Hand-over after the visit to the model distributor

They want a waterproof digital mini servo for radio-controlled models: small helicopters, control surfaces and steering. Their present ones die from water and stripped drives. They expect to take 30,000 a year.

**Fit**
- It drops from above, lead first, into an existing cut-out of 23.5 x 12.2 mm in a 2 mm plate.
- M2 screws hold it, 28 mm apart from end to end. Some mounts have one screw on the centre line at each end, others two, 7 mm apart.
- There is 23 mm of depth below the plate's top face, 13 mm of height above it, and 36 mm of length on it.
- It takes their horns: 25-tooth spline, 4.9 mm across, with a central M2.5 screw.
- The lead ends in a JR-type plug, three contacts at 2.54 mm.
- Without lead and plug it may weigh 20 g.

**Work, at 8.4 V**
- 0.69 N m at stall and 1,000 degrees a second unloaded.
- In use it moves 2.3 kg on a 10 mm horn, about 0.23 N m, for half of the time. The same short horn is used at stall.
- It must be able to swing 180 degrees in all, and a crash mustn't turn it past the range that it can control.
- Helicopter pilots ask for no more than half a degree of free play.

**Supply**
- 6.0 to 8.4 V from the receiver, which gives 3 A at most. Commands are the usual pulses of 1,000 to 2,000 microseconds.

**Surroundings**
- Rain, mud and the occasional sinking: IP67.
- The range is sold in black and red with bright accents. The colour mustn't peel or chip.

**Cost**
- They will pay a price that leaves us about 25 dollars of factory cost.

# The design

**What the cut-out and the horn ask for**

The cut-out leaves room for a body of 23 x 12 mm. The 10 mm horn turns 0.69 N m into a side pull of 69 N at the top of the spline, so the output needs real bearings. At half speed and half torque the output gives 0.69 x 17.5 / 4 = 3.0 W. Four gear stages at 90 percent each pass on 66 percent, so the motor must give about 4.6 W.

**A motor that fills the width**

A 10 mm motor leaves about 1 mm of metal on each side. I choose a coreless brushed one, 15 mm long: 36,000 rpm free and 5.5 mN m at stall, which is 5.2 W at its best point. Its light winding suits quick reversals. A brushless motor would have no brushes to wear, but needs three-phase drive; the cost aim decides for the brushed one.

It stands upright at one end, with the output at the other. Lying down, it would leave 6.4 mm of the 21.4 mm inside length, too little for a flat 10.2 mm board beside it, and would need a crown gear.

**Four stages, folded over the motor**

Speed sets the ratio: 36,000 rpm / 210 is 171 rpm, or 1,030 degrees a second. Three stages would need about 6:1 each. A 10-tooth pinion then drives a 59-tooth wheel, which at module 0.3 is nearly 18 mm across. Four stages of 8:44, 11:45, 9:28 and 10:30 keep every wheel under 9.4 mm.

The torques at stall, worked back from the output, are 0.69, 0.26, 0.09 and 0.025 N m. The first two stages can therefore be module 0.2, and the last two are 0.3. The last mesh carries 0.69 N m / 4.5 mm = 153 N over a 3.4 mm face. The wheels' roots bear 580 MPa at most, notch included; 420 at 52 HRC yields near 1,400 MPa, so stall doesn't strip them.

The first and third gear turn on one 1.2 mm pin, 6 mm from the output. The second hangs on a 1 mm pin over the motor. Putting it on the output's own shaft would save a pin, but its pinion is 2.3 mm across the roots and that shaft is 2.5 mm thick.

All gears are hardened 420 stainless. At 30,000 a year the first and second gear are metal-injection-moulded, wheel and pinion in one, then reamed. The third gear is a hobbed pinion pressed into a hobbed wheel, so that the hob runs clear through both. The output gear is a moulded blank that brings its spline with it; only its wheel is hobbed.

**An output shaft between two bearings**

A 6 x 10 x 2.5 mm ball bearing sits under the boss and a 2.5 x 7 x 2.5 mm one under the gear deck, 10.6 mm apart. With its radial part the mesh pushes with 169 N. The worst horn direction gives the upper bearing 169 x 7.55 / 10.6 + 69 x 16.55 / 10.6 = 228 N. The lower one gets about 90 N when the horn pulls the opposite way.

A separate sensor shaft, pressed into the output gear, is the lower journal and also turns the potentiometer. No gear play lies between the horn and its measurement. At stall it bends with 90 N x 5.85 mm, about 340 MPa before any notch effect. Even doubled by the notch, that is under half the steel's yield.

A 1.5 mm peg under the output wheel runs in a groove of the deck and stops it at 105 degrees to either side, within the potentiometer's 240 degrees. Stall presses 0.69 N m / 2.9 mm = 238 N on the groove's end, a pressure of about 130 MPa. Only 0.54 mm of wall stands between that end and the gear room, so the stop has to be tested.

**Three case parts, cut from bar**

Motor and sensor go in from below and the gears belong above, so a middle case with a deck separates them, and a cover closes each end. A two-part case would need a loose gear plate.

The parts are milled from 6061-T6 and anodised black, red and black. The colour is in the surface, and the metal carries off the motor's heat. Die casting would be cheaper, but castings don't take a clean coloured anodising, and the wall round the motor thins to 0.3 mm at the lower spigot. I spend that money here and save it at the motor and the moulded gears. Five bands, skimmed 0.05 mm deep through the finished red, give the bright accents.

The top case carries 1.5 mm lugs, each with an open slot between two 2.2 mm holes, for both kinds of mount. A pull across the case is the hardest on them: it twists each lug with 69 x 11.1 / 2 = 383 N mm, about 46 MPa in its root of 12 x 1.5 mm.

**Four ways for water**

- The shaft has a 5 x 0.6 mm O-ring in a 0.52 mm gap, squeezed 13 percent: little, to keep friction low.
- Each case joint has a 0.45 mm ring round a spigot, in a 0.30 mm gap. Stretched on, it is squeezed about 31 percent.
- The lead has a grommet, squeezed in its slot and bedded in sealant.

The four M1.2 x 22 screws pass outside the case rings, so their holes open no way in. They grip 3.6 mm of thread in the top case.

**Getting the lead through the plate**

Tilted, the body's base fits the 23.5 mm opening up to the angle whose cosine is 23 / 23.5, or 11.8 degrees. Then the plate's lower edge is level with a point 2.86 mm up the end face. The lead's upper side must lie lower than that, so its middle is 2.1 mm above the base and its top at 2.73 mm. The grommet ends flush with the case.

**Board, current and heat**

One board, 10.2 x 9.8 mm, lies on a ledge in the middle case's mouth, with its solder points open from below. The potentiometer's pins stand in it, and two short wires reach the motor. No wire crosses a moving joint. A polyester film insulates the floor.

At stall the motor draws 8.4 V / 3.35 ohm = 2.5 A. The controller holds it under 2.7 A and cuts back after one second. The running load needs 0.23 / (210 x 0.66) = 1.7 mN m, about 0.8 A, and leaves 2 W in the winding. The can is bonded into the middle case to shed it.

**Building and opening it**

1. Press the pins into the upturned top case. Add the output group with its bearing and ring, then the third, second and first gear.
2. Lower the middle case, with the lower bearing and its ring. The sensor shaft enters first, then the idler pin, then the spigot.
3. Bond in motor, potentiometer and board, and solder.
4. Fit the lower case ring and slide the bottom case, with its film, home along the lead, which draws the grommet into its slot. Drive the screws and fit the plug.

Four screws give access to the gears again. Motor and board are bonded and not meant to be replaced.

**Check against the brief**

- Cut-out: to be tested on a real plate, as on paper the lead clears it by only 0.14 mm.
- Screws 28 mm apart, single or in pairs at 7 mm; spline of 25 teeth, 4.9 mm across; M2.5 horn screw; JR plug at 2.54 mm: met.
- Depth 20.2 mm of 23, height above the plate 11.1 mm of 13 to the spline's top, length 32 mm of 36: met.
- Mass: missed. The parts add up to about 22 g, to be weighed. To shed 2 g the three cases would have to lose about a fifth of their metal, which such thin walls can't spare, so the distributor has to agree to 22 g, plus what the changes below add, before release.
- Stall torque: 5.3 mN m x 210 x 0.66, less 5 mN m at the seal, is about 0.73 N m, 5 percent in hand on paper. To be tested once the upper bearing, which is then over its static rating, is relieved as below.
- Speed: 1,030 degrees a second before friction; to be tested.
- Running load for half of the time: to be tested for heat and gear life.
- Supply: 2.5 A at stall, of 3 A. A sudden reversal would draw more, so the controller's 2.7 A limit has to be tested, as have the pulse response and running at 6.0 V.
- Swing: the stops and the potentiometer allow 210 degrees. The usual pulses turn it 96 degrees; a wider setting in the software, for 180, is to be tested.
- Crash: the peg stops the output inside the potentiometer's range; as a crash can hit harder than stall, the teeth and the thin wall behind the groove's ends must be worked out for it, then tested.
- Free play: missed. I estimate 0.8 degrees, half from the teeth and half from the bores. Before release the gear bores and the last two meshes must be made closer, to take out at least 0.3 degrees. That only just reaches the half degree, so the play left has to be measured, free turning of the train tested, and the closer fits costed. The model still has the looser bores and meshes.
- IP67: to be tested.
- Colour: met by anodising; wear to be tested.
- Cost: not costed; parts and machining must be priced against the 25 dollars before release. The brushed motor, moulded gears and bought pins serve it.

Two other weak spots remain. At stall with the horn pulling the worst way, the upper bearing's 228 N exceeds its static rating of 218 N. The flanks of the last two stages then come close to yielding, at an estimated 1,900 to 2,300 MPa. Both follow from the 12 mm width, but 2.8 mm of depth is still free. Output wheel, lower bearing and everything beneath them must move 1 mm down, for 169 x 7.55 / 11.6 + 69 x 17.55 / 11.6 = 214 N, and the last two meshes need wider faces, with the flanks worked out anew. That adds mass and isn't in the model yet. The controller cuts each stall back after a second, but frequent ones still shorten this servo's life, so the stall test has to repeat them.

design.py (build123d, millimetres) builds the pieces and their assembly, and ends with product, the parts list, where each made piece names the folder of its shop programs. Its other words: bodies: what moves as one, the first standing still; joins: how the copies of a body hold; joints: a tree, each at 0 in the pose drawn; stops: copies that meet at the end of a range; couples: gears, screws, belts and cables; cables: drawn only; order: each copy with the way it comes from, and how far; show: about six seconds of the product at work; stands: false if it is held, hung or bolted down; mounted: what a wall, door or bench holds; yearly: how many are made in a year; spec: the ratings, loads, sizes and flows of such a product; drives: what moves each axis; tools: tool points with their payload; tolerances: datums, sizes and fits that matter, by piece. Part 1 of 2:

FILE: design.py
"""Waterproof digital micro servo: coreless motor, four spur stages, three-part aluminium case.

X runs across the case, Y along it with the output at +Y, Z up. The three cases share one datum, the middle of the base.
"""
from math import acos, atan2, cos, degrees, hypot, pi, radians, sin, tan
from typing import NamedTuple

from build123d import *


# Case, outside
LENGTH, WIDTH, HEIGHT = 23, 12, 27.1
CORNER_R = 1
LOWER_JOINT, UPPER_JOINT = 6.6, 19.2
TOP_CHAMFER, EDGE_BREAK = 0.5, 0.1
BOSS_D, BOSS_TOP, BOSS_CHAMFER = 9, 28.1, 0.3
BANDS, BAND_W, BAND_PITCH, BAND_DEPTH, BANDS_MID = 5, 1.05, 2.15, 0.05, 13  # all but flush: skimmed through the finished anodising
RELIEF, RELIEF_DEPTH = 2.5, 0.8
RELIEF_R = 1.8  # the inner corner runs close round the screw's head, to leave a wall to the sealed room

# Lugs for M2 screws: an open slot between two holes
LUG_SPAN, LUG_UNDER, LUG_T, LUG_R, LUG_BLEND = 32, 20.2, 1.5, 0.8, 0.2
LUG_PITCH, LUG_SLOT_W, LUG_HOLE_D, LUG_HOLE_PITCH = 28, 2.6, 2.2, 7
LUG_TOP = LUG_UNDER + LUG_T

# Axes: the first and third gear turn on the idler pin, the second on a pin of its own over the motor
OUTPUT_Y = 5.7
IDLER_Y, SECOND_Y, MOTOR_Y = -0.3, -5.85, -5.5
TRAVEL = 105  # to each side of neutral

# Lead-ins: 30 degrees where a ring or the sensor shaft goes in, 45 elsewhere
LEAD_IN, FUNNEL_L, FUNNEL_ANGLE, FINE = 0.1, 0.3, 30, 0.05
FUNNEL_SLOPE = tan(radians(FUNNEL_ANGLE))

# Sealed room, its rings squeezed about 33%: an octagon that passes inside the screws; each outline is an inset from the outside
CORNER_CUT, ROOM_R = 3.3, 1.6
REBATE, PILOT, SPIGOT, COVER_WALL, WALL = 0.38, 0.65, 0.68, 0.8, 1
REBATE_DEPTH, SPIGOT_H, PILOT_DEPTH = 0.5, 1.3, 1.4
MOUTH = REBATE - FUNNEL_L * FUNNEL_SLOPE
CASE_RING_CORD = 0.45
FLOOR = 0.5

# Case screws M1.2 x 22; they pass outside the case rings, so their holes open no way into the sealed room
SCREW_D, SCREW_PITCH, SCREW_L, SCREW_THREAD_L = 1.2, 0.25, 22, 5
SCREW_HEAD_D, SCREW_HEAD_H = 2, 0.7
SCREW_EDGE = 1.15
SCREW_HOLE_D, SCREW_TAP_DEPTH, SCREW_DRILL_DEPTH = 1.3, 4.1, 4.7
SCREWS = [(i * (WIDTH / 2 - SCREW_EDGE), j * (LENGTH / 2 - SCREW_EDGE)) for j in (-1, 1) for i in (-1, 1)]

# The board lies on a ledge in the middle case's mouth, with every solder point open from below; a film covers the floor
FILM_T, FILM_INSET = 0.1, 0.9
BOARD_T, BOARD_Z, BOARD_START, BOARD_PLAY = 0.8, 5.6, 0.2, 0.1
BOARD_INSET, BOARD_TOP = WALL + BOARD_PLAY, BOARD_Z + BOARD_T
PARTS_ROOM, PARTS_ROOM_Y = (9, 8.4), 4.8  # for the parts on top of the board
LEAD_PADS = [(-1.5, 1.3), (0, 1.3), (1.5, 1.3)]  # signal, plus, ground
MOTOR_PADS = [(-3.4, 1.9), (3.4, 1.9)]

# Coreless motor, 10 x 15 over its front bearing's hub: its nose centres it in the deck, its can is bonded in the bore, against the shoulder
MOTOR_BORE, MOTOR_D, MOTOR_L, MOTOR_REAR, MOTOR_CHAMFER = 10.04, 10, 15, 0.8, 0.3
MOTOR_SHAFT_D, MOTOR_SHAFT_L, MOTOR_SHAFT_PLAY = 0.8, 1.8, 0.03
MOTOR_NOSE_D, MOTOR_NOSE_H, MOTOR_HOLE_D = 3, 0.7, 3.01
MOTOR_HUB_D, MOTOR_HUB_H, MOTOR_HUB_PLAY = 7, 1.2, 0.1
MOTOR_TAB_AT, MOTOR_TAB = (3.4, 3.9, 0.8), (0.8, 1.6, 0.2)
MOTOR_CAN_WALL, MOTOR_END_WALL, MOTOR_WINDING_T, MOTOR_AIR_GAP = 0.5, 1.2, 0.4, 0.15
MOTOR_FRONT = MOTOR_REAR + MOTOR_L
MOTOR_SHOULDER, MOTOR_RECESS_D, MOTOR_RECESS_TOP = MOTOR_FRONT - MOTOR_HUB_H, MOTOR_HUB_D + 2 * MOTOR_HUB_PLAY, MOTOR_FRONT + MOTOR_HUB_PLAY


class Gear(NamedTuple):
    module: float
    teeth: int
    shift: float
    outside: float
    backlash: float  # off this gear's teeth
    pressure_angle: float = 20
    dedendum: float = 1.25  # in modules


# Gear train 8:44, 11:45, 9:28, 10:30, in all 210:1, 420 stainless at 52 HRC
# At stall the wheels' roots bear 160, 400, 580 and 480 MPa, notch included, and the pinions' less; the contact ratios are 1.3, and over 1.1 with the centres 0.04 too far apart
# The motor comes with its pinion, and the third gear and the output wheel are hobbed
MOTOR_PINION, FIRST_WHEEL = Gear(0.2, 8, 0.5, 2.17, 0.005), Gear(0.2, 44, -0.5, 9, 0.04)
FIRST_PINION, SECOND_WHEEL = Gear(0.2, 11, 0.5, 2.78, 0.01, dedendum=1.2), Gear(0.2, 45, -0.74, 9.08, 0.04)
SECOND_PINION, THIRD_WHEEL = Gear(0.3, 9, 0.55, 3.56, 0.01), Gear(0.3, 28, -0.55, 8.67, 0.015)
THIRD_PINION, OUTPUT_WHEEL = Gear(0.3, 10, 0.35, 3.78, 0.005, 25), Gear(0.3, 30, -0.35, 9.39, 0.01, 25)
FIRST_FACE, SECOND_FACE, THIRD_FACE, OUTPUT_FACE = 0.7, 1, 1.45, 3.4
WHEEL_GAP, END_PLAY, SIDE_PLAY = 0.2, 0.1, 0.03
THIRD_SIDE_PLAY = 0.012  # close, as it shows at the spline; the backlash there is 0.8 degrees in all
DECK, THRUST_PAD_H = 16.75, 0.1
FIRST_PAD_D, SECOND_PAD_D, OUTPUT_PAD_D = 2.2, 4.8, 4
FIRST_Z = DECK + THRUST_PAD_H
SECOND_Z = FIRST_Z + FIRST_FACE + WHEEL_GAP
THIRD_Z = SECOND_Z + SECOND_FACE + WHEEL_GAP
OUTPUT_Z = THIRD_Z + THIRD_FACE + WHEEL_GAP
LOW_CEILING, CEILING = UPPER_JOINT + PILOT_DEPTH, OUTPUT_Z + OUTPUT_FACE + END_PLAY
GEAR_ROOM_W, WHEEL_POCKET_D, PINION_POCKET_W = 9.32, 10.2, 4.4
HOLLOW_W, HOLLOW_L, HOLLOW_TOP, HOLLOWS = 3.6, 7, 26.3, [(-3.2, -5.5), (3.2, -5.5)]
MOTOR_PINION_L, MOTOR_PINION_GRIP = 1, 0.003  # 540 MPa round the bore; it holds five times the motor's stall torque
MOTOR_PINION_Z = MOTOR_FRONT + MOTOR_SHAFT_L - MOTOR_PINION_L
THIRD_STUB_D, THIRD_STUB_GRIP = 3.1, 0.012  # the third pinion's teeth, topped to this size, key it in its wheel

# Hardened pins, h5, pressed into reamed holes of the top case; the idler pin's other end slides 1.6 into a blind hole of the deck (80 N and 50 MPa at stall)
PIN_D, PIN_L, PIN_Z = 1.2, 11, 15.25
SECOND_PIN_D, SECOND_PIN_L, SECOND_PIN_Z = 1, 6, SECOND_Z + END_PLAY
PIN_GRIP, PIN_SLIP, PIN_CHAMFER = 0.008, 0.006, 0.15
SECOND_PIN_GRIP = 0.015  # tighter, as this pin hangs by its fit alone
PIN_HOLE_END = PIN_Z - END_PLAY
PIN_HOLES = [(IDLER_Y, PIN_D - PIN_GRIP, CEILING, PIN_Z + PIN_L), (SECOND_Y, SECOND_PIN_D - SECOND_PIN_GRIP, LOW_CEILING, SECOND_PIN_Z + SECOND_PIN_L)]


class Cluster(NamedTuple):
    """A compound gear: a wheel with the next stage's pinion on top."""
    wheel: Gear
    pinion: Gear
    face: float
    length: float
    bore: float


FIRST = Cluster(FIRST_WHEEL, FIRST_PINION, FIRST_FACE, THIRD_Z - FIRST_Z, PIN_D + SIDE_PLAY)
SECOND = Cluster(SECOND_WHEEL, SECOND_PINION, SECOND_FACE, LOW_CEILING - END_PLAY - SECOND_Z, SECOND_PIN_D + SIDE_PLAY)
THIRD = Cluster(THIRD_WHEEL, THIRD_PINION, THIRD_FACE, CEILING - END_PLAY - THIRD_Z, PIN_D + THIRD_SIDE_PLAY)


class Bearing(NamedTuple):
    bore: float
    outside: float
    width: float
    inner_ring: float


# Open ball bearings MR106 and 692X, static ratings 218 and 128 N; at stall, with a 10 mm horn pulling the worst way, they bear 230 and 90 N
# A pull on the spline goes to the upper one's shoulder; a push goes to the greased pad under the output wheel, and through no balls
UPPER_BEARING, UPPER_BEARING_Z = Bearing(6, 10, 2.5, 6.9), CEILING
LOWER_BEARING, LOWER_BEARING_Z = Bearing(2.5, 7, 2.5, 3.85), 13.5
UPPER_SEAT, LOWER_SEAT = UPPER_BEARING_Z + UPPER_BEARING.width + END_PLAY, LOWER_BEARING_Z + LOWER_BEARING.width
UPPER_SHOULDER_D, LOWER_SHOULDER_D, SHOULDER_RELIEF = 8, 6, 0.1
UPPER_SEAT_LEAD_IN, LOWER_SEAT_LEAD_IN = 0.08, 0.3  # the wheel's pocket guides the upper one to within 0.1
# Each has one ring lightly pressed and one sliding, so that it keeps its play: above js5 in H7, below g5 in K6
BEARING_FIT = 0.002
JOURNAL_D, UPPER_SEAT_D = UPPER_BEARING.bore + BEARING_FIT, UPPER_BEARING.outside
SENSOR_D, LOWER_SEAT_D = LOWER_BEARING.bore - BEARING_FIT, LOWER_BEARING.outside - BEARING_FIT

# Shaft seal, an O-ring 5 x 0.6 squeezed 13%, between the journal's shoulder and the boss's lip; it fills 60 to 68% of its groove
SEAL_LAND_D, SHAFT_RING_CORD, SHAFT_EXIT_D = 5, 0.6, 5.3
SHAFT_GLAND_D, SHAFT_GLAND_FROM, SHAFT_GLAND_TOP = 6.04, 26.9, 27.8

# Output gear: 25-tooth 5 mm servo spline, M2.5 horn screw
SPLINE, SPLINE_TOP, SPLINE_CHAMFER = Gear(0.2, 25, -0.55, 4.9, 0.015, 30, 1.1), 31.3, 0.35
HORN_SCREW_D, HORN_SCREW_PITCH, HORN_TAP_DEPTH, HORN_DRILL_DEPTH, HORN_MOUTH_D = 2.5, 0.45, 3.8, 4.6, 2.8
HUB_D, HUB_TOP = 6.8, UPPER_BEARING_Z - OUTPUT_Z  # the hub bears on the bearing's inner ring
JOURNAL_TOP, SPLINE_FROM, OUTPUT_L = SHAFT_GLAND_FROM - OUTPUT_Z, SHAFT_GLAND_TOP + FINE - OUTPUT_Z, SPLINE_TOP - OUTPUT_Z
SOCKET_D, SOCKET_GRIP, SOCKET_DEPTH = 3, 0.012, 4  # for the sensor shaft's head; ground after hardening, in one holding with the journal

PEG_D, PEG_L, PEG_DEPTH, PEG_RADIUS, PEG_PLAY, PEG_GRIP = 1.5, 4, 2.5, 2.9, 0.05, 0.005
STOP_GROOVE_W, STOP_GROOVE_FLOOR = PEG_D + 2 * PEG_PLAY, OUTPUT_Z + PEG_DEPTH - PEG_L - END_PLAY
STOP_GROOVE_ANGLE = TRAVEL - degrees(PEG_PLAY / PEG_RADIUS)
OUTPUT_HOLES = [(0, SOCKET_D, SOCKET_DEPTH), (PEG_RADIUS, PEG_D - PEG_GRIP, PEG_DEPTH)]

# Potentiometer: its rotor is a push fit on a flatted shaft, and its pins are soldered in the board
POT_SIDE, POT_R, POT_H, POT_TOP, POT_PLAY, POT_CHAMFER = 8, 2.1, 2.8, 13.3, 0.05, 0.3
POT_ROTOR_D, POT_ROTOR_PLAY, POT_ROTOR_GRIP, POT_WIPER_D, POT_WIPER_T = 3, 0.03, 0.02, 6.4, 0.8
POT_PINS, POT_PIN, POT_PIN_HOLE_D = [(-2, 3.2), (0, 3.2), (2, 3.2)], (0.5, 0.25, 5.5), 0.7  # ground, wiper, 3.3 V
SENSOR_PADS = [(x, OUTPUT_Y + y) for x, y in POT_PINS]

# Sensor shaft: pressed by its head into the output gear, it is the lower journal (340 MPa at stall) and turns the potentiometer
SENSOR_KEY_D, SENSOR_FLAT, SENSOR_KEY_L, SENSOR_FLAT_L, SHAFT_HOLE_D = 1.5, 0.5, 2.6, 2.5, 2.9
SENSOR_Z = POT_TOP + END_PLAY - SENSOR_KEY_L
SENSOR_L = OUTPUT_Z + SOCKET_DEPTH - SENSOR_Z
SENSOR_HEAD_D, SENSOR_NECK = SOCKET_D + SOCKET_GRIP, OUTPUT_Z - SENSOR_Z  # the cone under the head lies inside the socket, clear of the deck
SENSOR_HEAD_FROM = SENSOR_NECK + (SENSOR_HEAD_D - SENSOR_D) / 2 / FUNNEL_SLOPE

# Lead: a ribbon of three wires with its grommet moulded on. The lead draws the tapered nose into the slot from inside, until the bead behind the wall takes the pull;
# silicone sealant under the bead holds it against a push
WIRE_D, WIRE_PITCH, WIRE_WEB = 1.25, 1.27, 0.4
LEAD_Z, LEAD_SLOT = 2.1, (4.6, 2.1)  # low and flush: lead first, the body tilts into a cut-out 23.5 long in a 2 mm plate
GROMMET_SQUEEZE, GROMMET_BEAD, GROMMET_BEAD_T = 0.08, (3.2, 2.9), 0.8
MOTOR_WIRE_D = 0.7

PLUG_L, PLUG_H, PLUG_T, PLUG_PITCH, PLUG_BEVEL = 14.5, 8, 2.6, 2.54, 0.5
PLUG_CAVITY, PLUG_FRONT_WALL, PLUG_PIN_HOLE = 1.9, 0.8, 0.9
PLUG_WINDOW_FROM, PLUG_WINDOW_L, PLUG_LATCH_W, PLUG_LATCH_L = 7, 4.8, 1.2, 3
CONTACT_SIDE, CONTACT_WALL, CONTACT_FROM = 1.7, 0.2, 2.5
PLUG_AT, PLUG_YAW, PLUG_TILT = (9, 117, 0), -14, 5
PLUG_WAYS = [PLUG_H / 2 + k * PLUG_PITCH for k in (1, 0, -1)]  # signal, plus, ground

STANDING = (Align.CENTER, Align.CENTER, Align.MIN)
HANGING = (Align.CENTER, Align.CENTER, Align.MAX)
UP, DOWN = [0, 0, 1], [0, 0, -1]


def polar(r, angle):
    return r * cos(radians(angle)), r * sin(radians(angle))


def level(z):
    return Plane.XY.offset(z)


def edges_at(shape, z):
    return shape.edges().filter_by(lambda e: abs(e.bounding_box().min.Z - z) < 1e-4 and abs(e.bounding_box().max.Z - z) < 1e-4)


def case_outline(z, inset=0):
    with BuildSketch(level(z)) as outline:
        RectangleRounded(WIDTH - 2 * inset, LENGTH - 2 * inset, CORNER_R - inset)
    return outline.sketch


def room_corners(inset, start=None):
    """Corners of the sealed room's octagon, counter-clockwise; start cuts it off square at that Y."""
    x, y, cut = WIDTH / 2 - inset, LENGTH / 2 - inset, CORNER_CUT - inset * (1 - tan(pi / 8))
    near = [(-x, cut - y), (cut - x, -y), (x - cut, -y), (x, cut - y)] if start is None else [(-x, start), (x, start)]
    return near + [(x, y - cut), (x - cut, y), (cut - x, y), (-x, y - cut)]


def room_radius(inset):
    return ROOM_R + WALL - inset


def room_outline(z, inset, start=None):
    with BuildSketch(level(z)) as outline:
        Polygon(*room_corners(inset, start), align=None)
        fillet(outline.vertices(), room_radius(inset))
    return outline.sketch


def slot_outline(z, start, end, width):
    """A slot along the centre plane, between two values of Y."""
    with BuildSketch(level(z)) as outline:
        with Locations((0, (start + end) / 2)):
            SlotCenterToCenter(end - start, width, rotation=90)
    return outline.sketch


def root_radius(gear):
    return gear.module * (gear.teeth / 2 + gear.shift - gear.dedendum)


def base_radius(gear):
    return gear.module * gear.teeth / 2 * cos(radians(gear.pressure_angle))


def tooth_thickness(gear):
    return gear.module * (pi / 2 + 2 * gear.shift * tan(radians(gear.pressure_angle))) - gear.backlash


def half_tooth(gear, r):
    """Half the angle that a tooth spans at radius r."""
    alpha, here = radians(gear.pressure_angle), acos(min(base_radius(gear) / r, 1))
    return degrees(tooth_thickness(gear) / (gear.module * gear.teeth) + tan(alpha) - alpha - tan(here) + here)


def root_curve(gear, steps=6):
    """(radius, angle from the tooth's middle) along the root that a full-radius hob leaves, from the foot of the flank to the middle of the gap."""
    alpha, r = radians(gear.pressure_angle), gear.module * gear.teeth / 2
    depth = r - root_radius(gear)
    nose = ((pi * gear.module - tooth_thickness(gear)) / 2 - depth * tan(alpha)) * cos(alpha) / (1 - sin(alpha))
    points = []
    for normal in (alpha + (pi / 2 - alpha) * (k / steps) ** 1.5 for k in range(steps + 1)):
        reach, rolled = (depth - nose) / sin(normal) + nose, (depth - nose) / tan(normal) / r
        across, out = reach * cos(normal), r - reach * sin(normal)
        points.append((hypot(across, out), 180 / gear.teeth - degrees(atan2(across, out) - rolled)))
    return points


def toothed_outline(gear):
    """Involute teeth with fully rounded roots, the first centred on +X."""
    tip, pitch, root = gear.outside / 2, 360 / gear.teeth, root_curve(gear)
    foot = root[0][0]
    flank = [(r, half_tooth(gear, r)) for r in (foot + (tip - foot) * (k / 6) ** 1.5 for k in range(7))]
    land = flank[-1][1]
    with BuildLine() as tooth:
        for side in (-1, 1):
            Spline(*[polar(r, side * half) for r, half in flank])
        ThreePointArc(polar(tip, -land), (tip, 0), polar(tip, land))
        Spline(*[polar(r, angle) for r, angle in root], *[polar(r, pitch - angle) for r, angle in root[-2::-1]])
    with BuildSketch() as outline:
        make_face([edge.rotate(Axis.Z, k * pitch) for k in range(gear.teeth) for edge in tooth.edges()])
    return outline.sketch


def half_section(*points):
    """The (radius, height) outline of a round piece."""
    with BuildSketch(Plane.XZ) as section:
        Polygon(*points, align=None)
    return section.sketch


def lead_in(diameter, length, slope=1):
    """The mouth of a bore that is entered from below, at Z 0."""
    return Solid.make_cone(diameter / 2 + length * slope, diameter / 2, length)


def joint_socket(joint, way):
    """What a cover gives up to the middle case's spigot: the pilot, the rebate for the case ring, and one funnel that leads into both."""
    with BuildPart() as socket:
        extrude(room_outline(joint, PILOT), way * PILOT_DEPTH)
        extrude(room_outline(joint, REBATE), way * REBATE_DEPTH)
        loft([room_outline(joint, MOUTH), room_outline(joint + way * (COVER_WALL - MOUTH) / FUNNEL_SLOPE, COVER_WALL)], ruled=True)
    return socket.part


def make_bottom_case():
    with BuildPart() as case:
        extrude(case_outline(0), LOWER_JOINT)
        chamfer(edges_at(case, 0), EDGE_BREAK)
        # The room clears the motor by 0.2 all round
        extrude(room_outline(FLOOR, COVER_WALL), LOWER_JOINT, mode=Mode.SUBTRACT)
        add(joint_socket(LOWER_JOINT, -1), mode=Mode.SUBTRACT)
        # Corner reliefs for the screw heads
        with BuildSketch():
            with GridLocations(WIDTH, LENGTH, 2, 2):
                RectangleRounded(2 * RELIEF, 2 * RELIEF, RELIEF_R)
        extrude(amount=RELIEF_DEPTH, mode=Mode.SUBTRACT)
        with Locations(*SCREWS):
            Cylinder(SCREW_HOLE_D / 2, LOWER_JOINT, align=STANDING, mode=Mode.SUBTRACT)
        # Slot for the grommet
        with BuildSketch(Plane.XZ.offset(-LENGTH / 2)):
            with Locations((0, LEAD_Z)):
                SlotOverall(*LEAD_SLOT)
        extrude(amount=2 * WALL, mode=Mode.SUBTRACT)
        chamfer(case.faces().sort_by(Axis.Y)[-1].inner_wires()[0].edges(), EDGE_BREAK)
    return case.part


def make_middle_case():
    bottom, top, second_deck = LOWER_JOINT - SPIGOT_H, UPPER_JOINT + SPIGOT_H, SECOND_Z - THRUST_PAD_H
    with BuildPart() as case:
        extrude(case_outline(LOWER_JOINT), UPPER_JOINT - LOWER_JOINT)
        # Five skimmed bands, running round the corners
        for k in range(BANDS):
            z = BANDS_MID + (k - (BANDS - 1) / 2) * BAND_PITCH - BAND_W / 2
            extrude(case_outline(z) - case_outline(z, BAND_DEPTH), BAND_W, dir=UP, mode=Mode.SUBTRACT)
        # A spigot at each end locates the cover and carries its ring
        extrude(room_outline(bottom, SPIGOT), top - bottom)
        chamfer(edges_at(case, bottom) + edges_at(case, top), EDGE_BREAK)
        # Gear deck in three levels, with a thrust pad on each: output gear, second gear, first gear
        with Locations((0, OUTPUT_Y, top)):
            Cylinder(OUTPUT_PAD_D / 2, OUTPUT_Z - top, align=STANDING)
        extrude(slot_outline(second_deck, SECOND_Y, IDLER_Y, GEAR_ROOM_W), HEIGHT, mode=Mode.SUBTRACT)
        with Locations((0, SECOND_Y, second_deck)):
            Cylinder(SECOND_PAD_D / 2, THRUST_PAD_H, align=STANDING)
        with Locations((0, IDLER_Y, DECK)):
            Cylinder(GEAR_ROOM_W / 2, SECOND_Z - DECK, align=STANDING, mode=Mode.SUBTRACT)
        extrude(slot_outline(DECK, IDLER_Y, OUTPUT_Y, SHAFT_HOLE_D), HEIGHT, mode=Mode.SUBTRACT)
        with Locations((0, IDLER_Y, DECK)):
            Cylinder(FIRST_PAD_D / 2, THRUST_PAD_H, align=STANDING)
        with Locations((0, IDLER_Y, FIRST_Z)):
            CounterSinkHole((PIN_D + PIN_SLIP) / 2, (PIN_D + PIN_SLIP) / 2 + LEAD_IN, FIRST_Z - PIN_HOLE_END, 90)
        # Groove for the stop peg
        with BuildSketch(level(STOP_GROOVE_FLOOR)):
            SlotArc(Edge.make_circle(PEG_RADIUS, Plane((0, OUTPUT_Y)), 90 - STOP_GROOVE_ANGLE, 90 + STOP_GROOVE_ANGLE), STOP_GROOVE_W)
        extrude(amount=PEG_L, dir=UP, mode=Mode.SUBTRACT)
        # Motor bore, which ends below the idler pin's hole; the recess for the motor's hub, and the pilot for its nose
        with Locations((0, MOTOR_Y, bottom)):
            for diameter, end in ((MOTOR_BORE, MOTOR_SHOULDER), (MOTOR_RECESS_D, MOTOR_RECESS_TOP)):
                Cylinder(diameter / 2, end - bottom, align=STANDING, mode=Mode.SUBTRACT)
            Hole(MOTOR_HOLE_D / 2)
        # From below: the board's seat, room for its parts, the square pocket that keys the potentiometer, and the lower bearing's seat
        extrude(room_outline(bottom, WALL, start=BOARD_START - BOARD_PLAY), BOARD_TOP - bottom, mode=Mode.SUBTRACT)
        with BuildSketch(level(BOARD_TOP)):
            with Locations((0, PARTS_ROOM_Y)):
                RectangleRounded(*PARTS_ROOM, ROOM_R)
        extrude(amount=POT_TOP - POT_H - BOARD_TOP, mode=Mode.SUBTRACT)
        with BuildSketch(level(POT_TOP)):
            with Locations((0, OUTPUT_Y)):
                RectangleRounded(POT_SIDE + 2 * POT_PLAY, POT_SIDE + 2 * POT_PLAY, POT_R + POT_PLAY)
        extrude(amount=BOARD_TOP - POT_TOP, mode=Mode.SUBTRACT)
        with Locations((0, OUTPUT_Y, POT_TOP)):
            for diameter, end in ((LOWER_SEAT_D, LOWER_SEAT), (LOWER_SHOULDER_D, LOWER_SEAT + SHOULDER_RELIEF), (SHAFT_HOLE_D, DECK)):
                Cylinder(diameter / 2, end - POT_TOP, align=STANDING, mode=Mode.SUBTRACT)
            add(lead_in(LOWER_SEAT_D, LOWER_SEAT_LEAD_IN), mode=Mode.SUBTRACT)
        with Locations(*SCREWS):
            Hole(SCREW_HOLE_D / 2, HEIGHT)
    return case.part


def lug_blends():
    """The blend from the body's ends into the top of the lugs."""
    with BuildPart() as blends:
        extrude(case_outline(LUG_TOP, -2 * LUG_BLEND), -LUG_BLEND)
        extrude(case_outline(LUG_TOP), 2 * LUG_BLEND)
        fillet(blends.faces().filter_by(Axis.Z).sort_by(Axis.Z)[1].inner_wires()[0].edges(), LUG_BLEND)
        Box(WIDTH - 2 * EDGE_BREAK, LUG_SPAN, HEIGHT, align=STANDING, mode=Mode.INTERSECT)
    return blends.part


def make_top_case():
    with BuildPart() as case:
        # Lugs
        with BuildSketch(level(LUG_UNDER)) as lugs:
            RectangleRounded(WIDTH, LUG_SPAN, LUG_R)
            with GridLocations(LUG_HOLE_PITCH, LUG_PITCH, 2, 2):
                Circle(LUG_HOLE_D / 2, mode=Mode.SUBTRACT)
            with GridLocations(0, LUG_SPAN, 1, 2):
                SlotCenterToCenter(LUG_SPAN - LUG_PITCH, LUG_SLOT_W, rotation=90, mode=Mode.SUBTRACT)
            fillet([v for v in lugs.vertices() if abs(v.X) < LUG_SLOT_W and abs(v.Y) > LUG_SPAN / 2 - FINE], LUG_BLEND)
        extrude(amount=LUG_T)
        chamfer(edges_at(case, LUG_UNDER) + edges_at(case, LUG_TOP), EDGE_BREAK)
        # Body and boss
        extrude(case_outline(UPPER_JOINT), HEIGHT - UPPER_JOINT)
        add(lug_blends())
        chamfer(edges_at(case, HEIGHT), TOP_CHAMFER)
        with Locations((0, OUTPUT_Y, HEIGHT)):
            Cylinder(BOSS_D / 2, BOSS_TOP - HEIGHT, align=STANDING)
        fillet(edges_at(case, HEIGHT).sort_by(SortBy.LENGTH)[-1], LUG_BLEND)  # the cutter's corner, as at the lugs
        chamfer(edges_at(case, BOSS_TOP), BOSS_CHAMFER)
        add(joint_socket(UPPER_JOINT, 1), mode=Mode.SUBTRACT)
        # Pocket for the third pinion, and two hollows beside the rib that carries the second pin
        extrude(slot_outline(LOW_CEILING, IDLER_Y, OUTPUT_Y, PINION_POCKET_W), CEILING - LOW_CEILING, mode=Mode.SUBTRACT)
        with BuildSketch(level(LOW_CEILING)):
            with Locations(*HOLLOWS):
                SlotOverall(HOLLOW_L, HOLLOW_W, rotation=90)
        extrude(amount=HOLLOW_TOP - LOW_CEILING, mode=Mode.SUBTRACT)
        # The output wheel's pocket, bearing seat, O-ring gland and the spline's way out
        gland = UPPER_SEAT + SHOULDER_RELIEF
        with Locations((0, OUTPUT_Y, LOW_CEILING)):
            for diameter, end in ((WHEEL_POCKET_D, CEILING), (UPPER_SEAT_D, UPPER_SEAT), (UPPER_SHOULDER_D, gland), (SHAFT_GLAND_D, SHAFT_GLAND_TOP), (SHAFT_EXIT_D, BOSS_TOP)):
                Cylinder(diameter / 2, end - LOW_CEILING, align=STANDING, mode=Mode.SUBTRACT)
        add(Pos(0, OUTPUT_Y, CEILING) * lead_in(UPPER_SEAT_D, UPPER_SEAT_LEAD_IN), mode=Mode.SUBTRACT)
        add(Pos(0, OUTPUT_Y, gland) * lead_in(SHAFT_GLAND_D, FUNNEL_L, FUNNEL_SLOPE), mode=Mode.SUBTRACT)
        # Each pin is pressed to the floor of its hole; the tapped corners
        for y, diameter, mouth, end in PIN_HOLES:
            with Locations((0, y, mouth)):
                Cylinder(diameter / 2, end - mouth, align=STANDING, mode=Mode.SUBTRACT)
                add(lead_in(diameter, LEAD_IN), mode=Mode.SUBTRACT)
        with Locations(*[(x, y, UPPER_JOINT) for x, y in SCREWS]):
            Cylinder(SCREW_D / 2, SCREW_TAP_DEPTH, align=STANDING, mode=Mode.SUBTRACT)
            Cylinder((SCREW_D - SCREW_PITCH) / 2, SCREW_DRILL_DEPTH, align=STANDING, mode=Mode.SUBTRACT)
    return case.part


def output_shank():
    """Hub, bearing journal, seal land and spline; bearing and O-ring go on over the spline."""
    journal, land, clear = JOURNAL_D / 2, SEAL_LAND_D / 2, SPLINE.outside / 2 + LEAD_IN
    with BuildPart() as shank:
        extrude(toothed_outline(SPLINE), OUTPUT_L)
        revolve(half_section((0, 0), (clear, 0), (clear, OUTPUT_L - SPLINE_CHAMFER - LEAD_IN), (clear - SPLINE_CHAMFER - LEAD_IN, OUTPUT_L), (0, OUTPUT_L)), mode=Mode.INTERSECT)
        revolve(half_section((0, 0), (HUB_D / 2, 0), (HUB_D / 2, HUB_TOP), (journal, HUB_TOP), (journal, JOURNAL_TOP - FINE), (journal - FINE, JOURNAL_TOP), (land, JOURNAL_TOP),
                             (land, SPLINE_FROM - FINE / 2), (land - FINE / 2, SPLINE_FROM), (0, SPLINE_FROM)))
    return shank.part


def make_output_gear():
    with BuildPart() as gear:
        add(output_shank())
        extrude(toothed_outline(OUTPUT_WHEEL), OUTPUT_FACE)
        # Socket for the sensor shaft, blind so that no water passes the horn screw; the peg's hole lies under a tooth that never meshes
        for x, diameter, depth in OUTPUT_HOLES:
            with Locations((x, 0)):
                Cylinder(diameter / 2, depth, align=STANDING, mode=Mode.SUBTRACT)
                add(lead_in(diameter, LEAD_IN), mode=Mode.SUBTRACT)
        with Locations((0, 0, OUTPUT_L)):
            CounterSinkHole(HORN_SCREW_D / 2, HORN_MOUTH_D / 2, HORN_TAP_DEPTH, 90)
            Hole((HORN_SCREW_D - HORN_SCREW_PITCH) / 2, HORN_DRILL_DEPTH)
    return gear.part


def make_sensor_shaft():
    r, key, head, taper = SENSOR_D / 2, SENSOR_KEY_D / 2, SENSOR_HEAD_D / 2, FUNNEL_L * FUNNEL_SLOPE
    with BuildPart() as shaft:
        revolve(half_section((0, 0), (key - taper, 0), (key, FUNNEL_L), (key, SENSOR_KEY_L), (r - taper, SENSOR_KEY_L), (r, SENSOR_KEY_L + FUNNEL_L),
                             (r, SENSOR_NECK), (head, SENSOR_HEAD_FROM), (head, SENSOR_L - FUNNEL_L), (head - taper, SENSOR_L), (0, SENSOR_L)))
        # The flat that turns the potentiometer
        with Locations((SENSOR_FLAT, 0, 0)):
            Box(SENSOR_D, SENSOR_D, SENSOR_FLAT_L, align=(Align.MIN, Align.CENTER, Align.MIN), mode=Mode.SUBTRACT)
    return shaft.part


def pinion_body(gear, length):
    """Teeth with a lead-in at the upper end."""
    clear = gear.outside / 2 + LEAD_IN
    with BuildPart() as pinion:
        extrude(toothed_outline(gear), length)
        revolve(half_section((0, 0), (clear, 0), (clear, length - 2 * LEAD_IN), (clear - 2 * LEAD_IN, length), (0, length)), mode=Mode.INTERSECT)
    return pinion.part


def compound_gear(cluster):
    with BuildPart() as gear:
        extrude(toothed_outline(cluster.wheel), cluster.face)
        add(pinion_body(cluster.pinion, cluster.length))
        with Locations((0, 0, cluster.length)):
            CounterSinkHole(cluster.bore / 2, cluster.bore / 2 + LEAD_IN, counter_sink_angle=90)
    return gear.part


def make_first_gear():
    return compound_gear(FIRST)


def make_second_gear():
    return compound_gear(SECOND)


def stub_outline(diameter):
    """The third pinion's teeth, topped to this diameter."""
    teeth = toothed_outline(THIRD_PINION)
    with BuildSketch() as outline:
        add(teeth)
        Circle(diameter / 2, mode=Mode.INTERSECT)
    return outline.sketch


def make_third_gear():
    """The wheel alone, so that the hob runs clear through its pinion."""
    with BuildPart() as wheel:
        extrude(toothed_outline(THIRD.wheel), THIRD.face)
        extrude(stub_outline(THIRD_STUB_D - THIRD_STUB_GRIP), THIRD.face, mode=Mode.SUBTRACT)
    return wheel.part


def make_third_pinion():
    stub, clear = THIRD_STUB_D / 2, THIRD.pinion.outside / 2 + LEAD_IN
    with BuildPart() as pinion:
        add(pinion_body(THIRD.pinion, THIRD.length))
        revolve(half_section((stub - LEAD_IN, 0), (clear, 0), (clear, THIRD.face), (stub, THIRD.face), (stub, LEAD_IN)), mode=Mode.SUBTRACT)
        with Locations((0, 0, THIRD.length)):
            CounterSinkHole(THIRD.bore / 2, THIRD.bore / 2 + LEAD_IN, counter_sink_angle=90)
    return pinion.part


def make_motor_pinion():
    with BuildPart() as pinion:
        add(pinion_body(MOTOR_PINION, MOTOR_PINION_L))
        Hole((MOTOR_SHAFT_D - MOTOR_PINION_GRIP) / 2)
        add(lead_in(MOTOR_SHAFT_D - MOTOR_PINION_GRIP, FINE), mode=Mode.SUBTRACT)
    return pinion.part


def make_control_board():
    with BuildPart() as board:
        extrude(room_outline(0, BOARD_INSET, start=BOARD_START), BOARD_T)
        with Locations(*SENSOR_PADS):
            Hole(POT_PIN_HOLE_D / 2)
    return board.part


def make_insulating_film():
    with BuildPart() as film:
        extrude(room_outline(0, FILM_INSET), FILM_T)
    return film.part


def make_motor_stator():
    """Can, end cap with its two solder tabs, and the fixed inner magnet; the origin is the middle of the hub's face."""
    r, nose, hole, inner = MOTOR_D / 2, MOTOR_NOSE_D / 2, (MOTOR_SHAFT_D + MOTOR_SHAFT_PLAY) / 2, MOTOR_D / 2 - MOTOR_CAN_WALL
    magnet, cap = inner - MOTOR_WINDING_T - 2 * MOTOR_AIR_GAP, MOTOR_END_WALL - MOTOR_L
    hub, shoulder, front_wall = MOTOR_HUB_D / 2, -MOTOR_HUB_H, -MOTOR_HUB_H - MOTOR_CAN_WALL
    x, y, z = MOTOR_TAB_AT
    with BuildPart() as stator:
        revolve(half_section((0, -MOTOR_L), (r - MOTOR_CHAMFER, -MOTOR_L), (r, MOTOR_CHAMFER - MOTOR_L), (r, shoulder - MOTOR_CHAMFER), (r - MOTOR_CHAMFER, shoulder),
                             (hub, shoulder), (hub, -MOTOR_CHAMFER), (hub - MOTOR_CHAMFER, 0), (nose, 0),
                             (nose, MOTOR_NOSE_H - LEAD_IN), (nose - LEAD_IN, MOTOR_NOSE_H), (hole, MOTOR_NOSE_H), (hole, cap + 2), (magnet, cap + 2),
                             (magnet, front_wall), (inner, front_wall), (inner, cap), (0, cap)))
        with Locations((-x, y, z - MOTOR_L), (x, y, z - MOTOR_L)):
            Box(*MOTOR_TAB)
    return stator.part


def make_motor_rotor():
    """Shaft and hollow winding."""
    r, cup, foot = MOTOR_SHAFT_D / 2, MOTOR_D / 2 - MOTOR_CAN_WALL - MOTOR_AIR_GAP, MOTOR_END_WALL - MOTOR_L + MOTOR_AIR_GAP
    rim = -MOTOR_HUB_H - MOTOR_CAN_WALL - MOTOR_AIR_GAP
    with BuildPart() as rotor:
        revolve(half_section((0, foot), (2 * r, foot), (2 * r, foot + 1), (cup, foot + 1), (cup, rim), (cup - MOTOR_WINDING_T, rim), (cup - MOTOR_WINDING_T, foot + 1.7),
                             (r, foot + 1.7), (r, MOTOR_SHAFT_L - FINE), (r - FINE, MOTOR_SHAFT_L), (0, MOTOR_SHAFT_L)))
    return rotor.part


def make_potentiometer_body():
    """The origin is the middle of the top face."""
    with BuildPart() as body:
        with BuildSketch():
            RectangleRounded(POT_SIDE, POT_SIDE, POT_R)
        extrude(amount=-POT_H)
        chamfer(edges_at(body, 0), POT_CHAMFER)
        Hole((POT_ROTOR_D + POT_ROTOR_PLAY) / 2)
        with Locations((0, 0, -POT_H / 2)):
            Cylinder(POT_WIPER_D / 2 + FINE, POT_WIPER_T + 2 * FINE, mode=Mode.SUBTRACT)
        with Locations(*[(x, y, -POT_H) for x, y in POT_PINS]):
            Box(*POT_PIN, align=HANGING)
    return body.part


def make_potentiometer_rotor():
    with BuildPart() as rotor:
        Cylinder(POT_ROTOR_D / 2, POT_H, align=HANGING)
        with Locations((0, 0, -POT_H / 2)):
            Cylinder(POT_WIPER_D / 2, POT_WIPER_T)
        with BuildSketch():
            Circle((SENSOR_KEY_D - POT_ROTOR_GRIP) / 2)
            split(bisect_by=Plane.YZ.offset(SENSOR_FLAT - POT_ROTOR_GRIP / 2), keep=Keep.BOTTOM)
        extrude(amount=-POT_H, mode=Mode.SUBTRACT)
        Cone(SENSOR_FLAT - LEAD_IN, SENSOR_KEY_D / 2 + LEAD_IN, 2 * FUNNEL_L, align=HANGING, mode=Mode.SUBTRACT)
    return rotor.part


def bearing_ring(bore, outside, width):
    with BuildPart() as ring:
        Cylinder(outside / 2, width, align=STANDING)
        Hole(bore / 2)
        chamfer(ring.edges().filter_by(GeomType.CIRCLE), FINE)
    return ring.part


def inner_ring(bearing):
    return bearing_ring(bearing.bore, bearing.inner_ring, bearing.width)


def outer_ring(bearing):
    with BuildPart() as ring:
        add(bearing_ring(bearing.inner_ring + 2 * FINE, bearing.outside, bearing.width))
        with Locations((0, 0, 0), (0, 0, bearing.width)):
            Cylinder(bearing.outside / 2 - 0.4, 0.3, mode=Mode.SUBTRACT)
    return ring.part


def make_upper_bearing_inner():
    return inner_ring(UPPER_BEARING)


def make_upper_bearing_outer():
    return outer_ring(UPPER_BEARING)


def make_lower_bearing_inner():
    return inner_ring(LOWER_BEARING)


def make_lower_bearing_outer():
    return outer_ring(LOWER_BEARING)


def dowel(diameter, length):
    with BuildPart() as pin:
        Cylinder(diameter / 2, length, align=STANDING)
        chamfer(pin.edges().filter_by(GeomType.CIRCLE), PIN_CHAMFER)
    return pin.part


def make_idler_pin():
    return dowel(PIN_D, PIN_L)


def make_second_pin():
    return dowel(SECOND_PIN_D, SECOND_PIN_L)


def make_stop_peg():
    return dowel(PEG_D, PEG_L)


def make_case_screw():
    """The origin is under the head; the shank points to -Z."""
    with BuildPart() as screw:
        Cylinder(SCREW_HEAD_D / 2, SCREW_HEAD_H, align=STANDING)
        fillet(edges_at(screw, SCREW_HEAD_H), SCREW_HEAD_H / 2)
        Cylinder(SCREW_D / 2, SCREW_L, align=HANGING)
        chamfer(edges_at(screw, -SCREW_L), PIN_CHAMFER)
        # Cross recess, size 00
        with BuildSketch(level(SCREW_HEAD_H)):
            Rectangle(SCREW_D, SCREW_PITCH)
            Rectangle(SCREW_PITCH, SCREW_D)
        extrude(amount=LEAD_IN - SCREW_HEAD_H, mode=Mode.SUBTRACT)
    return screw.part


def make_shaft_ring():
    with BuildPart() as ring:
        Torus((SEAL_LAND_D + SHAFT_RING_CORD) / 2, SHAFT_RING_CORD / 2)
    return ring.part


def make_case_ring():
    """An O-ring as it lies, stretched round the spigot."""
    inset = (REBATE + SPIGOT) / 2
    with BuildPart() as ring:
        path = room_outline(0, inset).wire()
        with BuildSketch(Plane(origin=path @ 0, z_dir=path % 0)):
            Circle(CASE_RING_CORD / 2)
        sweep(path=path)
    return ring.part


def make_grommet():
    """The origin is on the case's outer face, where the nose ends; +Z points out of the case."""
    with BuildPart() as grommet:
        with BuildSketch():
            SlotOverall(*(size + 2 * GROMMET_SQUEEZE for size in LEAD_SLOT))
        extrude(amount=-COVER_WALL - GROMMET_BEAD_T)
        chamfer(edges_at(grommet, 0), FUNNEL_L)
        with BuildSketch(level(-COVER_WALL)):
            RectangleRounded(*GROMMET_BEAD, GROMMET_BEAD_T)
        extrude(amount=-GROMMET_BEAD_T)
        with BuildSketch():
            with GridLocations(WIRE_PITCH, 0, len(LEAD_PADS), 1):
                Circle(WIRE_D / 2)
            Rectangle(2 * WIRE_PITCH, WIRE_WEB)
        extrude(amount=-COVER_WALL - GROMMET_BEAD_T, mode=Mode.SUBTRACT)
    return grommet.part


def make_plug_housing():
    """The origin is the rear lower edge; the pins enter from +Y."""
    with BuildPart() as plug:
        Box(PLUG_T, PLUG_L, PLUG_H, align=(Align.CENTER, Align.MIN, Align.MIN))
        chamfer(plug.edges().filter_by(Axis.Y).group_by(Axis.X)[0], PLUG_BEVEL)
        with BuildSketch(Plane.XZ):
            with Locations(*[(0, z) for z in PLUG_WAYS]):
                Rectangle(PLUG_CAVITY, PLUG_CAVITY)
        extrude(amount=PLUG_FRONT_WALL - PLUG_L, mode=Mode.SUBTRACT)
        with BuildSketch(Plane.XZ):
            with Locations(*[(0, z) for z in PLUG_WAYS]):
                Rectangle(PLUG_PIN_HOLE, PLUG_PIN_HOLE)
        extrude(amount=-PLUG_L, mode=Mode.SUBTRACT)
        # A window over each contact, with the latch that keeps it in
        with BuildSketch(Plane.YZ):
            with Locations(*[(PLUG_WINDOW_FROM, z) for z in PLUG_WAYS]):
                Rectangle(PLUG_WINDOW_L, PLUG_CAVITY, align=(Align.MIN, Align.CENTER))
                Rectangle(PLUG_LATCH_L, PLUG_LATCH_W, align=(Align.MIN, Align.CENTER), mode=Mode.SUBTRACT)
        extrude(amount=PLUG_T, mode=Mode.SUBTRACT)
    return plug.part


def make_plug_contact():
    with BuildPart() as contact:
        with BuildSketch(Plane.XZ.offset(-CONTACT_FROM)):
            Rectangle(CONTACT_SIDE, CONTACT_SIDE)
            Rectangle(CONTACT_SIDE - 2 * CONTACT_WALL, CONTACT_SIDE - 2 * CONTACT_WALL, mode=Mode.SUBTRACT)
        extrude(amount=CONTACT_FROM + PLUG_FRONT_WALL - PLUG_L)
    return contact.part


def meshed(turn, gear, mate, toward):
    """How far the mate is turned to mesh with a gear that is turned by turn; toward is the direction from gear to mate."""
    return toward + 180 + 180 / mate.teeth - (turn - toward) * gear.teeth / mate.teeth


OUTPUT_TURN = 90
THIRD_TURN = meshed(OUTPUT_TURN, OUTPUT_WHEEL, THIRD_PINION, -90)
SECOND_TURN = meshed(THIRD_TURN, THIRD_WHEEL, SECOND_PINION, -90)
FIRST_TURN = meshed(SECOND_TURN, SECOND_WHEEL, FIRST_PINION, 90)
MOTOR_TURN = meshed(FIRST_TURN, FIRST_WHEEL, MOTOR_PINION, -90)
PLUG_PLACE = Pos(PLUG_AT) * Rot(Z=PLUG_YAW) * Rot(X=PLUG_TILT)

# The middle of the ribbon from the grommet to the plug: place, heading, and how far it has twisted from flat to upright
RIBBON = [((0, 9.8, LEAD_Z), (0, 1, 0), 0), ((0, 13, LEAD_Z), (0, 1, 0), 0), ((1.2, 22, 8), (0.3, 1, 1.1), 10),
          ((6.3, 33, 19.3), (0.5, 1, 0.8), 35), ((9, 39.5, 23), (0.3, 1, 0.5), 30), ((10.3, 46, 25.8), (0.1, 1, 0.4), 15),
          ((9.7, 58, 28.3), (-0.1, 1, 0), 15), ((8.6, 66, 27.1), (-0.15, 1, -0.3), 20), ((7, 79, 21.5), (-0.1, 1, -0.55), 20),
          ((6.1, 86.5, 16.4), (-0.11, 1, -0.78), 30), ((5.5, 94, 10.5), (-0.05, 1, -0.7), 45), ((5.5, 100.5, 6.6), (0.05, 1, -0.47), 68),
          ((6.2, 107, 4.4), (0.2, 1, -0.15), 90)]


def lead_wire(k):
    """Wire k of the lead (0 signal, 1 plus, 2 ground), from its pad in a slack bow to the grommet, and on to its contact."""
    way = [["case", [*LEAD_PADS[k], BOARD_Z], [0, 0.3, -1]], ["case", [(k - 1) * WIRE_PITCH, 6.4, LEAD_Z], [0, 1, 0]]]
    for at, heading, twist in RIBBON:
        heading, across = Vector(heading).normalized(), Vector(cos(radians(twist)), 0, -sin(radians(twist)))
        across = (across - heading * across.dot(heading)).normalized()
        way.append(["case", list(Vector(at) + across * (k - 1) * WIRE_PITCH), list(heading)])
    along = list((PLUG_PLACE * Pos(Y=1)).position - PLUG_PLACE.position)
    return way + [["case", list((PLUG_PLACE * Pos(0, y, PLUG_WAYS[k])).position), along] for y in (0, CONTACT_FROM + 2)]


def motor_wire(k):
    """From the motor's tab up to the board; both ends are soldered with the bottom case off."""
    (x, y, z), side = MOTOR_TAB_AT, (-1, 1)[k]
    tab = [side * x, MOTOR_Y + y + MOTOR_TAB[1] / 2, MOTOR_REAR + z]
    return [["case", tab, [0, 1, 0]], ["case", [*MOTOR_PADS[k], BOARD_Z - 1], UP], ["case", [*MOTOR_PADS[k], BOARD_Z], UP]]

if __name__ == "__main__":
    case_screw, case_ring, plug_contact = make_case_screw(), make_case_ring(), make_plug_contact()
    assembly = Compound(children=[
        Location((0, 0, 0)) * make_bottom_case(),  # Bottom case-1
        Location((0, 0, 0)) * make_middle_case(),  # Middle case-1
        Location((0, 0, 0)) * make_top_case(),  # Top case-1
        Location((0, MOTOR_Y, MOTOR_FRONT)) * make_motor_stator(),  # Motor stator-1
        Location((0, MOTOR_Y, MOTOR_FRONT)) * make_motor_rotor(),  # Motor rotor-1
        Location((0, MOTOR_Y, MOTOR_PINION_Z), MOTOR_TURN) * make_motor_pinion(),  # Motor pinion-1
        Location((0, IDLER_Y, PIN_Z)) * make_idler_pin(),  # Idler pin-1
        Location((0, SECOND_Y, SECOND_PIN_Z)) * make_second_pin(),  # Second pin-1
        Location((0, IDLER_Y, FIRST_Z), FIRST_TURN) * make_first_gear(),  # First gear-1
        Location((0, SECOND_Y, SECOND_Z), SECOND_TURN) * make_second_gear(),  # Second gear-1
        Location((0, IDLER_Y, THIRD_Z), THIRD_TURN) * make_third_gear(),  # Third gear-1
        Location((0, IDLER_Y, THIRD_Z), THIRD_TURN) * make_third_pinion(),  # Third pinion-1
        Location((0, OUTPUT_Y, OUTPUT_Z), OUTPUT_TURN) * make_output_gear(),  # Output gear-1
        Location((0, OUTPUT_Y + PEG_RADIUS, OUTPUT_Z + PEG_DEPTH - PEG_L)) * make_stop_peg(),  # Stop peg-1
        Location((0, OUTPUT_Y, SENSOR_Z), OUTPUT_TURN) * make_sensor_shaft(),  # Sensor shaft-1
        Location((0, OUTPUT_Y, UPPER_BEARING_Z)) * make_upper_bearing_inner(),  # Upper bearing inner-1
        Location((0, OUTPUT_Y, UPPER_BEARING_Z)) * make_upper_bearing_outer(),  # Upper bearing outer-1
        Location((0, OUTPUT_Y, LOWER_BEARING_Z)) * make_lower_bearing_inner(),  # Lower bearing inner-1
        Location((0, OUTPUT_Y, LOWER_BEARING_Z)) * make_lower_bearing_outer(),  # Lower bearing outer-1
        Location((0, OUTPUT_Y, POT_TOP)) * make_potentiometer_body(),  # Potentiometer body-1
        Location((0, OUTPUT_Y, POT_TOP), OUTPUT_TURN) * make_potentiometer_rotor(),  # Potentiometer rotor-1
        Location((0, 0, FLOOR)) * make_insulating_film(),  # Insulating film-1
        Location((0, 0, BOARD_Z)) * make_control_board(),  # Control board-1
        Location((0, OUTPUT_Y, (SHAFT_GLAND_FROM + SHAFT_GLAND_TOP) / 2)) * make_shaft_ring(),  # Shaft ring-1
        Location((0, 0, LOWER_JOINT - REBATE_DEPTH / 2)) * case_ring,  # Case ring-1
        Location((0, 0, UPPER_JOINT + REBATE_DEPTH / 2)) * case_ring,  # Case ring-2
        Location((0, LENGTH / 2, LEAD_Z), (-90, 0, 0)) * make_grommet(),  # Grommet-1
        *[Location((x, y, RELIEF_DEPTH), (180, 0, 0)) * case_screw for x, y in SCREWS],  # Case screw
        PLUG_PLACE * make_plug_housing(),  # Plug housing-1
        *[PLUG_PLACE * Location((0, 0, z)) * plug_contact for z in PLUG_WAYS],  # Plug contact
    ])

# At 8.4 V the motor (3.2 ohm) draws 2.5 A through bridge and lead (0.15 ohm), and gives 5.3 mN m
STALL_TORQUE = 0.69
MOTOR = "coreless DC motor 10 x 15, 8.4 V, 36000 rpm, stall 5.5 mNm at 2.6 A, supplied with its hobbed pinion (module 0.2, 8 teeth)"
POTENTIOMETER = "rotary potentiometer 5k, 8 mm, 240 degrees, board pins, hollow rotor for a 1.5 mm flatted shaft"
PLUG = "JR servo plug, 3 gold contacts at 2.54 mm, 3 A"
UPPER_BEARING_NAME, LOWER_BEARING_NAME = "ball bearing MR106 6 x 10 x 2.5", "ball bearing 692X 2.5 x 7 x 2.5"

product = {
    "name": "Waterproof digital micro servo",
    "yearly": 30000,
    "pieces": {
        # The cases are machined from wrought bar, which takes coloured anodising and a bright cut
        "Bottom case": {"folder": "bottom_case", "material": "aluminium 6061-T6", "finish": "#18181a anodised aluminium"},
        # Only the bands and the seats are bare metal
        "Middle case": {"folder": "middle_case", "material": "aluminium 6061-T6", "finish": "#b8181c anodised aluminium", "inside": "aluminium"},
        "Top case": {"folder": "top_case", "material": "aluminium 6061-T6", "finish": "#18181a anodised aluminium"},
        **{name: {"folder": name.lower().replace(" ", "_"), "material": "stainless steel 420", "finish": "stainless steel"}
           for name in ("First gear", "Second gear", "Third gear", "Third pinion", "Output gear", "Sensor shaft")},
        "Control board": {"folder": "control_board", "material": "FR4", "finish": "green plastic"},
        "Insulating film": {"folder": "insulating_film", "material": "PET", "finish": "white plastic"},
        "Motor stator": {"bought": MOTOR, "material": "steel", "finish": "nickel steel", "grams": 4.2},
        "Motor rotor": {"bought": MOTOR, "material": "copper", "finish": "copper", "grams": 0.7},
        "Motor pinion": {"bought": MOTOR, "material": "stainless steel 420", "finish": "stainless steel", "grams": 0.015},
        "Potentiometer body": {"bought": POTENTIOMETER, "material": "PBT-GF30", "finish": "green plastic", "grams": 0.3},
        "Potentiometer rotor": {"bought": POTENTIOMETER, "material": "acetal (POM)", "finish": "white plastic", "grams": 0.06},
        "Upper bearing inner": {"bought": UPPER_BEARING_NAME, "material": "steel", "finish": "steel", "grams": 0.16},
        "Upper bearing outer": {"bought": UPPER_BEARING_NAME, "material": "steel", "finish": "steel", "grams": 0.39},
        "Lower bearing inner": {"bought": LOWER_BEARING_NAME, "material": "steel", "finish": "steel", "grams": 0.12},
        "Lower bearing outer": {"bought": LOWER_BEARING_NAME, "material": "steel", "finish": "steel", "grams": 0.28},
        "Idler pin": {"bought": "hardened ground dowel pin 1.2 h5 x 11", "material": "bearing steel 100Cr6", "finish": "steel", "grams": 0.1},
        "Second pin": {"bought": "hardened ground dowel pin 1 h5 x 6", "material": "bearing steel 100Cr6", "finish": "steel", "grams": 0.04},
        "Stop peg": {"bought": "hardened ground dowel pin 1.5 h5 x 4", "material": "bearing steel 100Cr6", "finish": "steel", "grams": 0.055},
        "Case screw": {"bought": "stainless pan head micro screw M1.2 x 22, cross recess, with a locking patch", "material": "stainless steel 304", "finish": "stainless steel", "grams": 0.2,
                       "threads": [{"male": True, "d": SCREW_D, "pitch": SCREW_PITCH, "from": [0, 0, SCREW_THREAD_L - SCREW_L], "to": [0, 0, -SCREW_L]}]},
        "Shaft ring": {"bought": "ORING 5x0.6", "material": "rubber NBR"},
        "Case ring": {"bought": "O-ring 17 x 0.45 NBR", "material": "rubber NBR", "finish": "black rubber", "grams": 0.01},
        "Grommet": {"bought": "grommet of a three-wire servo lead, moulded on", "material": "TPE", "finish": "black rubber", "grams": 0.02},
        "Plug housing": {"bought": PLUG, "material": "PA6", "finish": "black plastic", "grams": 0.17},
        "Plug contact": {"bought": PLUG, "material": "phosphor bronze", "finish": "brass", "grams": 0.07},
    },
    "bodies": {
        "case": ["Bottom case-1", "Middle case-1", "Top case-1"],
        "output": ["Output gear-1", "Stop peg-1", "Sensor shaft-1", "Upper bearing inner-1", "Lower bearing inner-1", "Potentiometer rotor-1"],
        "third gear": ["Third gear-1", "Third pinion-1"],
        "second gear": ["Second gear-1"],
        "first gear": ["First gear-1"],
        "rotor": ["Motor rotor-1", "Motor pinion-1"],
    },
    "joins": [
        ["Motor stator-1", "Middle case-1", "glue"],
        ["Potentiometer body-1", "Middle case-1", "glue"],
        ["Control board-1", "Potentiometer body-1", "solder"],
        ["Control board-1", "Middle case-1", "glue"],
        ["Insulating film-1", "Bottom case-1", "glue"],
        ["Grommet-1", "Bottom case-1", "press"],
        ["Idler pin-1", "Top case-1", "press"],
        ["Second pin-1", "Top case-1", "press"],
        ["Motor pinion-1", "Motor rotor-1", "press"],
        ["Third pinion-1", "Third gear-1", "press"],
        ["Sensor shaft-1", "Output gear-1", "press"],
        ["Stop peg-1", "Output gear-1", "press"],
        ["Potentiometer rotor-1", "Sensor shaft-1", "press"],
        ["Upper bearing inner-1", "Output gear-1", "press"],
        ["Lower bearing outer-1", "Middle case-1", "press"],
    ],
    # The socket's press fit alone turns the potentiometer, so both its faces are held to grade 5
    "tolerances": {
        "Output gear": {"features": [{"at": [0, SOCKET_D / 2, SOCKET_DEPTH / 2], "size": "H5"}]},
        "Sensor shaft": {"features": [{"at": [0, SENSOR_HEAD_D / 2, SENSOR_L - SOCKET_DEPTH / 2], "size": "h5"}]},
    },
    "joints": [
        {"name": "output", "type": "hinge", "on": "case", "moves": "output", "at": [0, OUTPUT_Y, UPPER_BEARING_Z], "axis": UP, "range": [-TRAVEL, TRAVEL]},
        {"name": "third gear", "type": "hinge", "on": "case", "moves": "third gear", "at": [0, IDLER_Y, THIRD_Z], "axis": UP},
        {"name": "second gear", "type": "hinge", "on": "case", "moves": "second gear", "at": [0, SECOND_Y, SECOND_Z], "axis": UP},
        {"name": "first gear", "type": "hinge", "on": "case", "moves": "first gear", "at": [0, IDLER_Y, FIRST_Z], "axis": UP},
        {"name": "rotor", "type": "hinge", "on": "case", "moves": "rotor", "at": [0, MOTOR_Y, MOTOR_FRONT], "axis": UP},
    ],
    "stops": [{"joint": "output", "at": end, "between": ["Stop peg-1", "Middle case-1"]} for end in (-TRAVEL, TRAVEL)],
    "couples": [
        {"follows": "third gear", "drive": "output", "ratio": -OUTPUT_WHEEL.teeth / THIRD_PINION.teeth, "between": ["Third pinion-1", "Output gear-1"]},
        {"follows": "second gear", "drive": "third gear", "ratio": -THIRD_WHEEL.teeth / SECOND_PINION.teeth, "between": ["Second gear-1", "Third gear-1"]},
        {"follows": "first gear", "drive": "second gear", "ratio": -SECOND_WHEEL.teeth / FIRST_PINION.teeth, "between": ["First gear-1", "Second gear-1"]},
        {"follows": "rotor", "drive": "first gear", "ratio": -FIRST_WHEEL.teeth / MOTOR_PINION.teeth, "between": ["Motor pinion-1", "First gear-1"]},
    ],
    "drives": [{"joint": "output", "by": ["Motor stator-1", "Motor rotor-1"], "rated": 0.23, "peak": STALL_TORQUE, "speed": 1000, "brake": False}],
    # The running load acts on a horn, 10 mm from this point
    "tools": [{"on": "Output gear-1", "at": [0, OUTPUT_Y, SPLINE_TOP], "payload_kg": 2.3}],
    # VIN, 6.0 to 8.4 V, 2.5 A at stall: from the receiver by the plug (3 A) and the red and brown wires (AWG 24) to pads J1; feeds the bridge, its gate driver U3 and the regulator U2
    # +3V3, 10 mA: from U2; feeds the controller U1, the amplifier U4, the potentiometer and the thermistor
    # Command pulse: by the orange wire to J1, through R1 to a timer input of U1
    # Motor: from the H-bridge Q1 to Q4 (12 A) by pads J2 and two wires (AWG 28); both low sides brake it, and no state of U1's outputs shorts the supply
    # Potentiometer: its pins stand in J3, the wiper goes to an analogue input of U1
    # U1 reads the temperature at the thermistor R3, and the motor's current in each pulse from the shunt R2 through the amplifier U4 (0.5 V an ampere); it keeps that under 2.7 A, reversals included
    # Holding the rated torque takes 0.4 to 0.9 W, which the case sheds; driving against it takes 2 W, for half of the time at most
    # U1 cuts the current back to a fifth after 1 s of stall, above 70 C at R3, or when the current's square, summed over time, puts the winding at 110 C
    # There is no mechanical brake and no stop button: pulling the plug cuts the drive
    "cables": [
        *[{"d": WIRE_D, "finish": f"{colour} plastic", "through": lead_wire(k)} for k, colour in enumerate(("#f5a028", "#d82a24", "#5a3430"))],
        *[{"d": MOTOR_WIRE_D, "finish": f"{colour} plastic", "through": motor_wire(k)} for k, colour in enumerate(("black", "red"))],
    ],
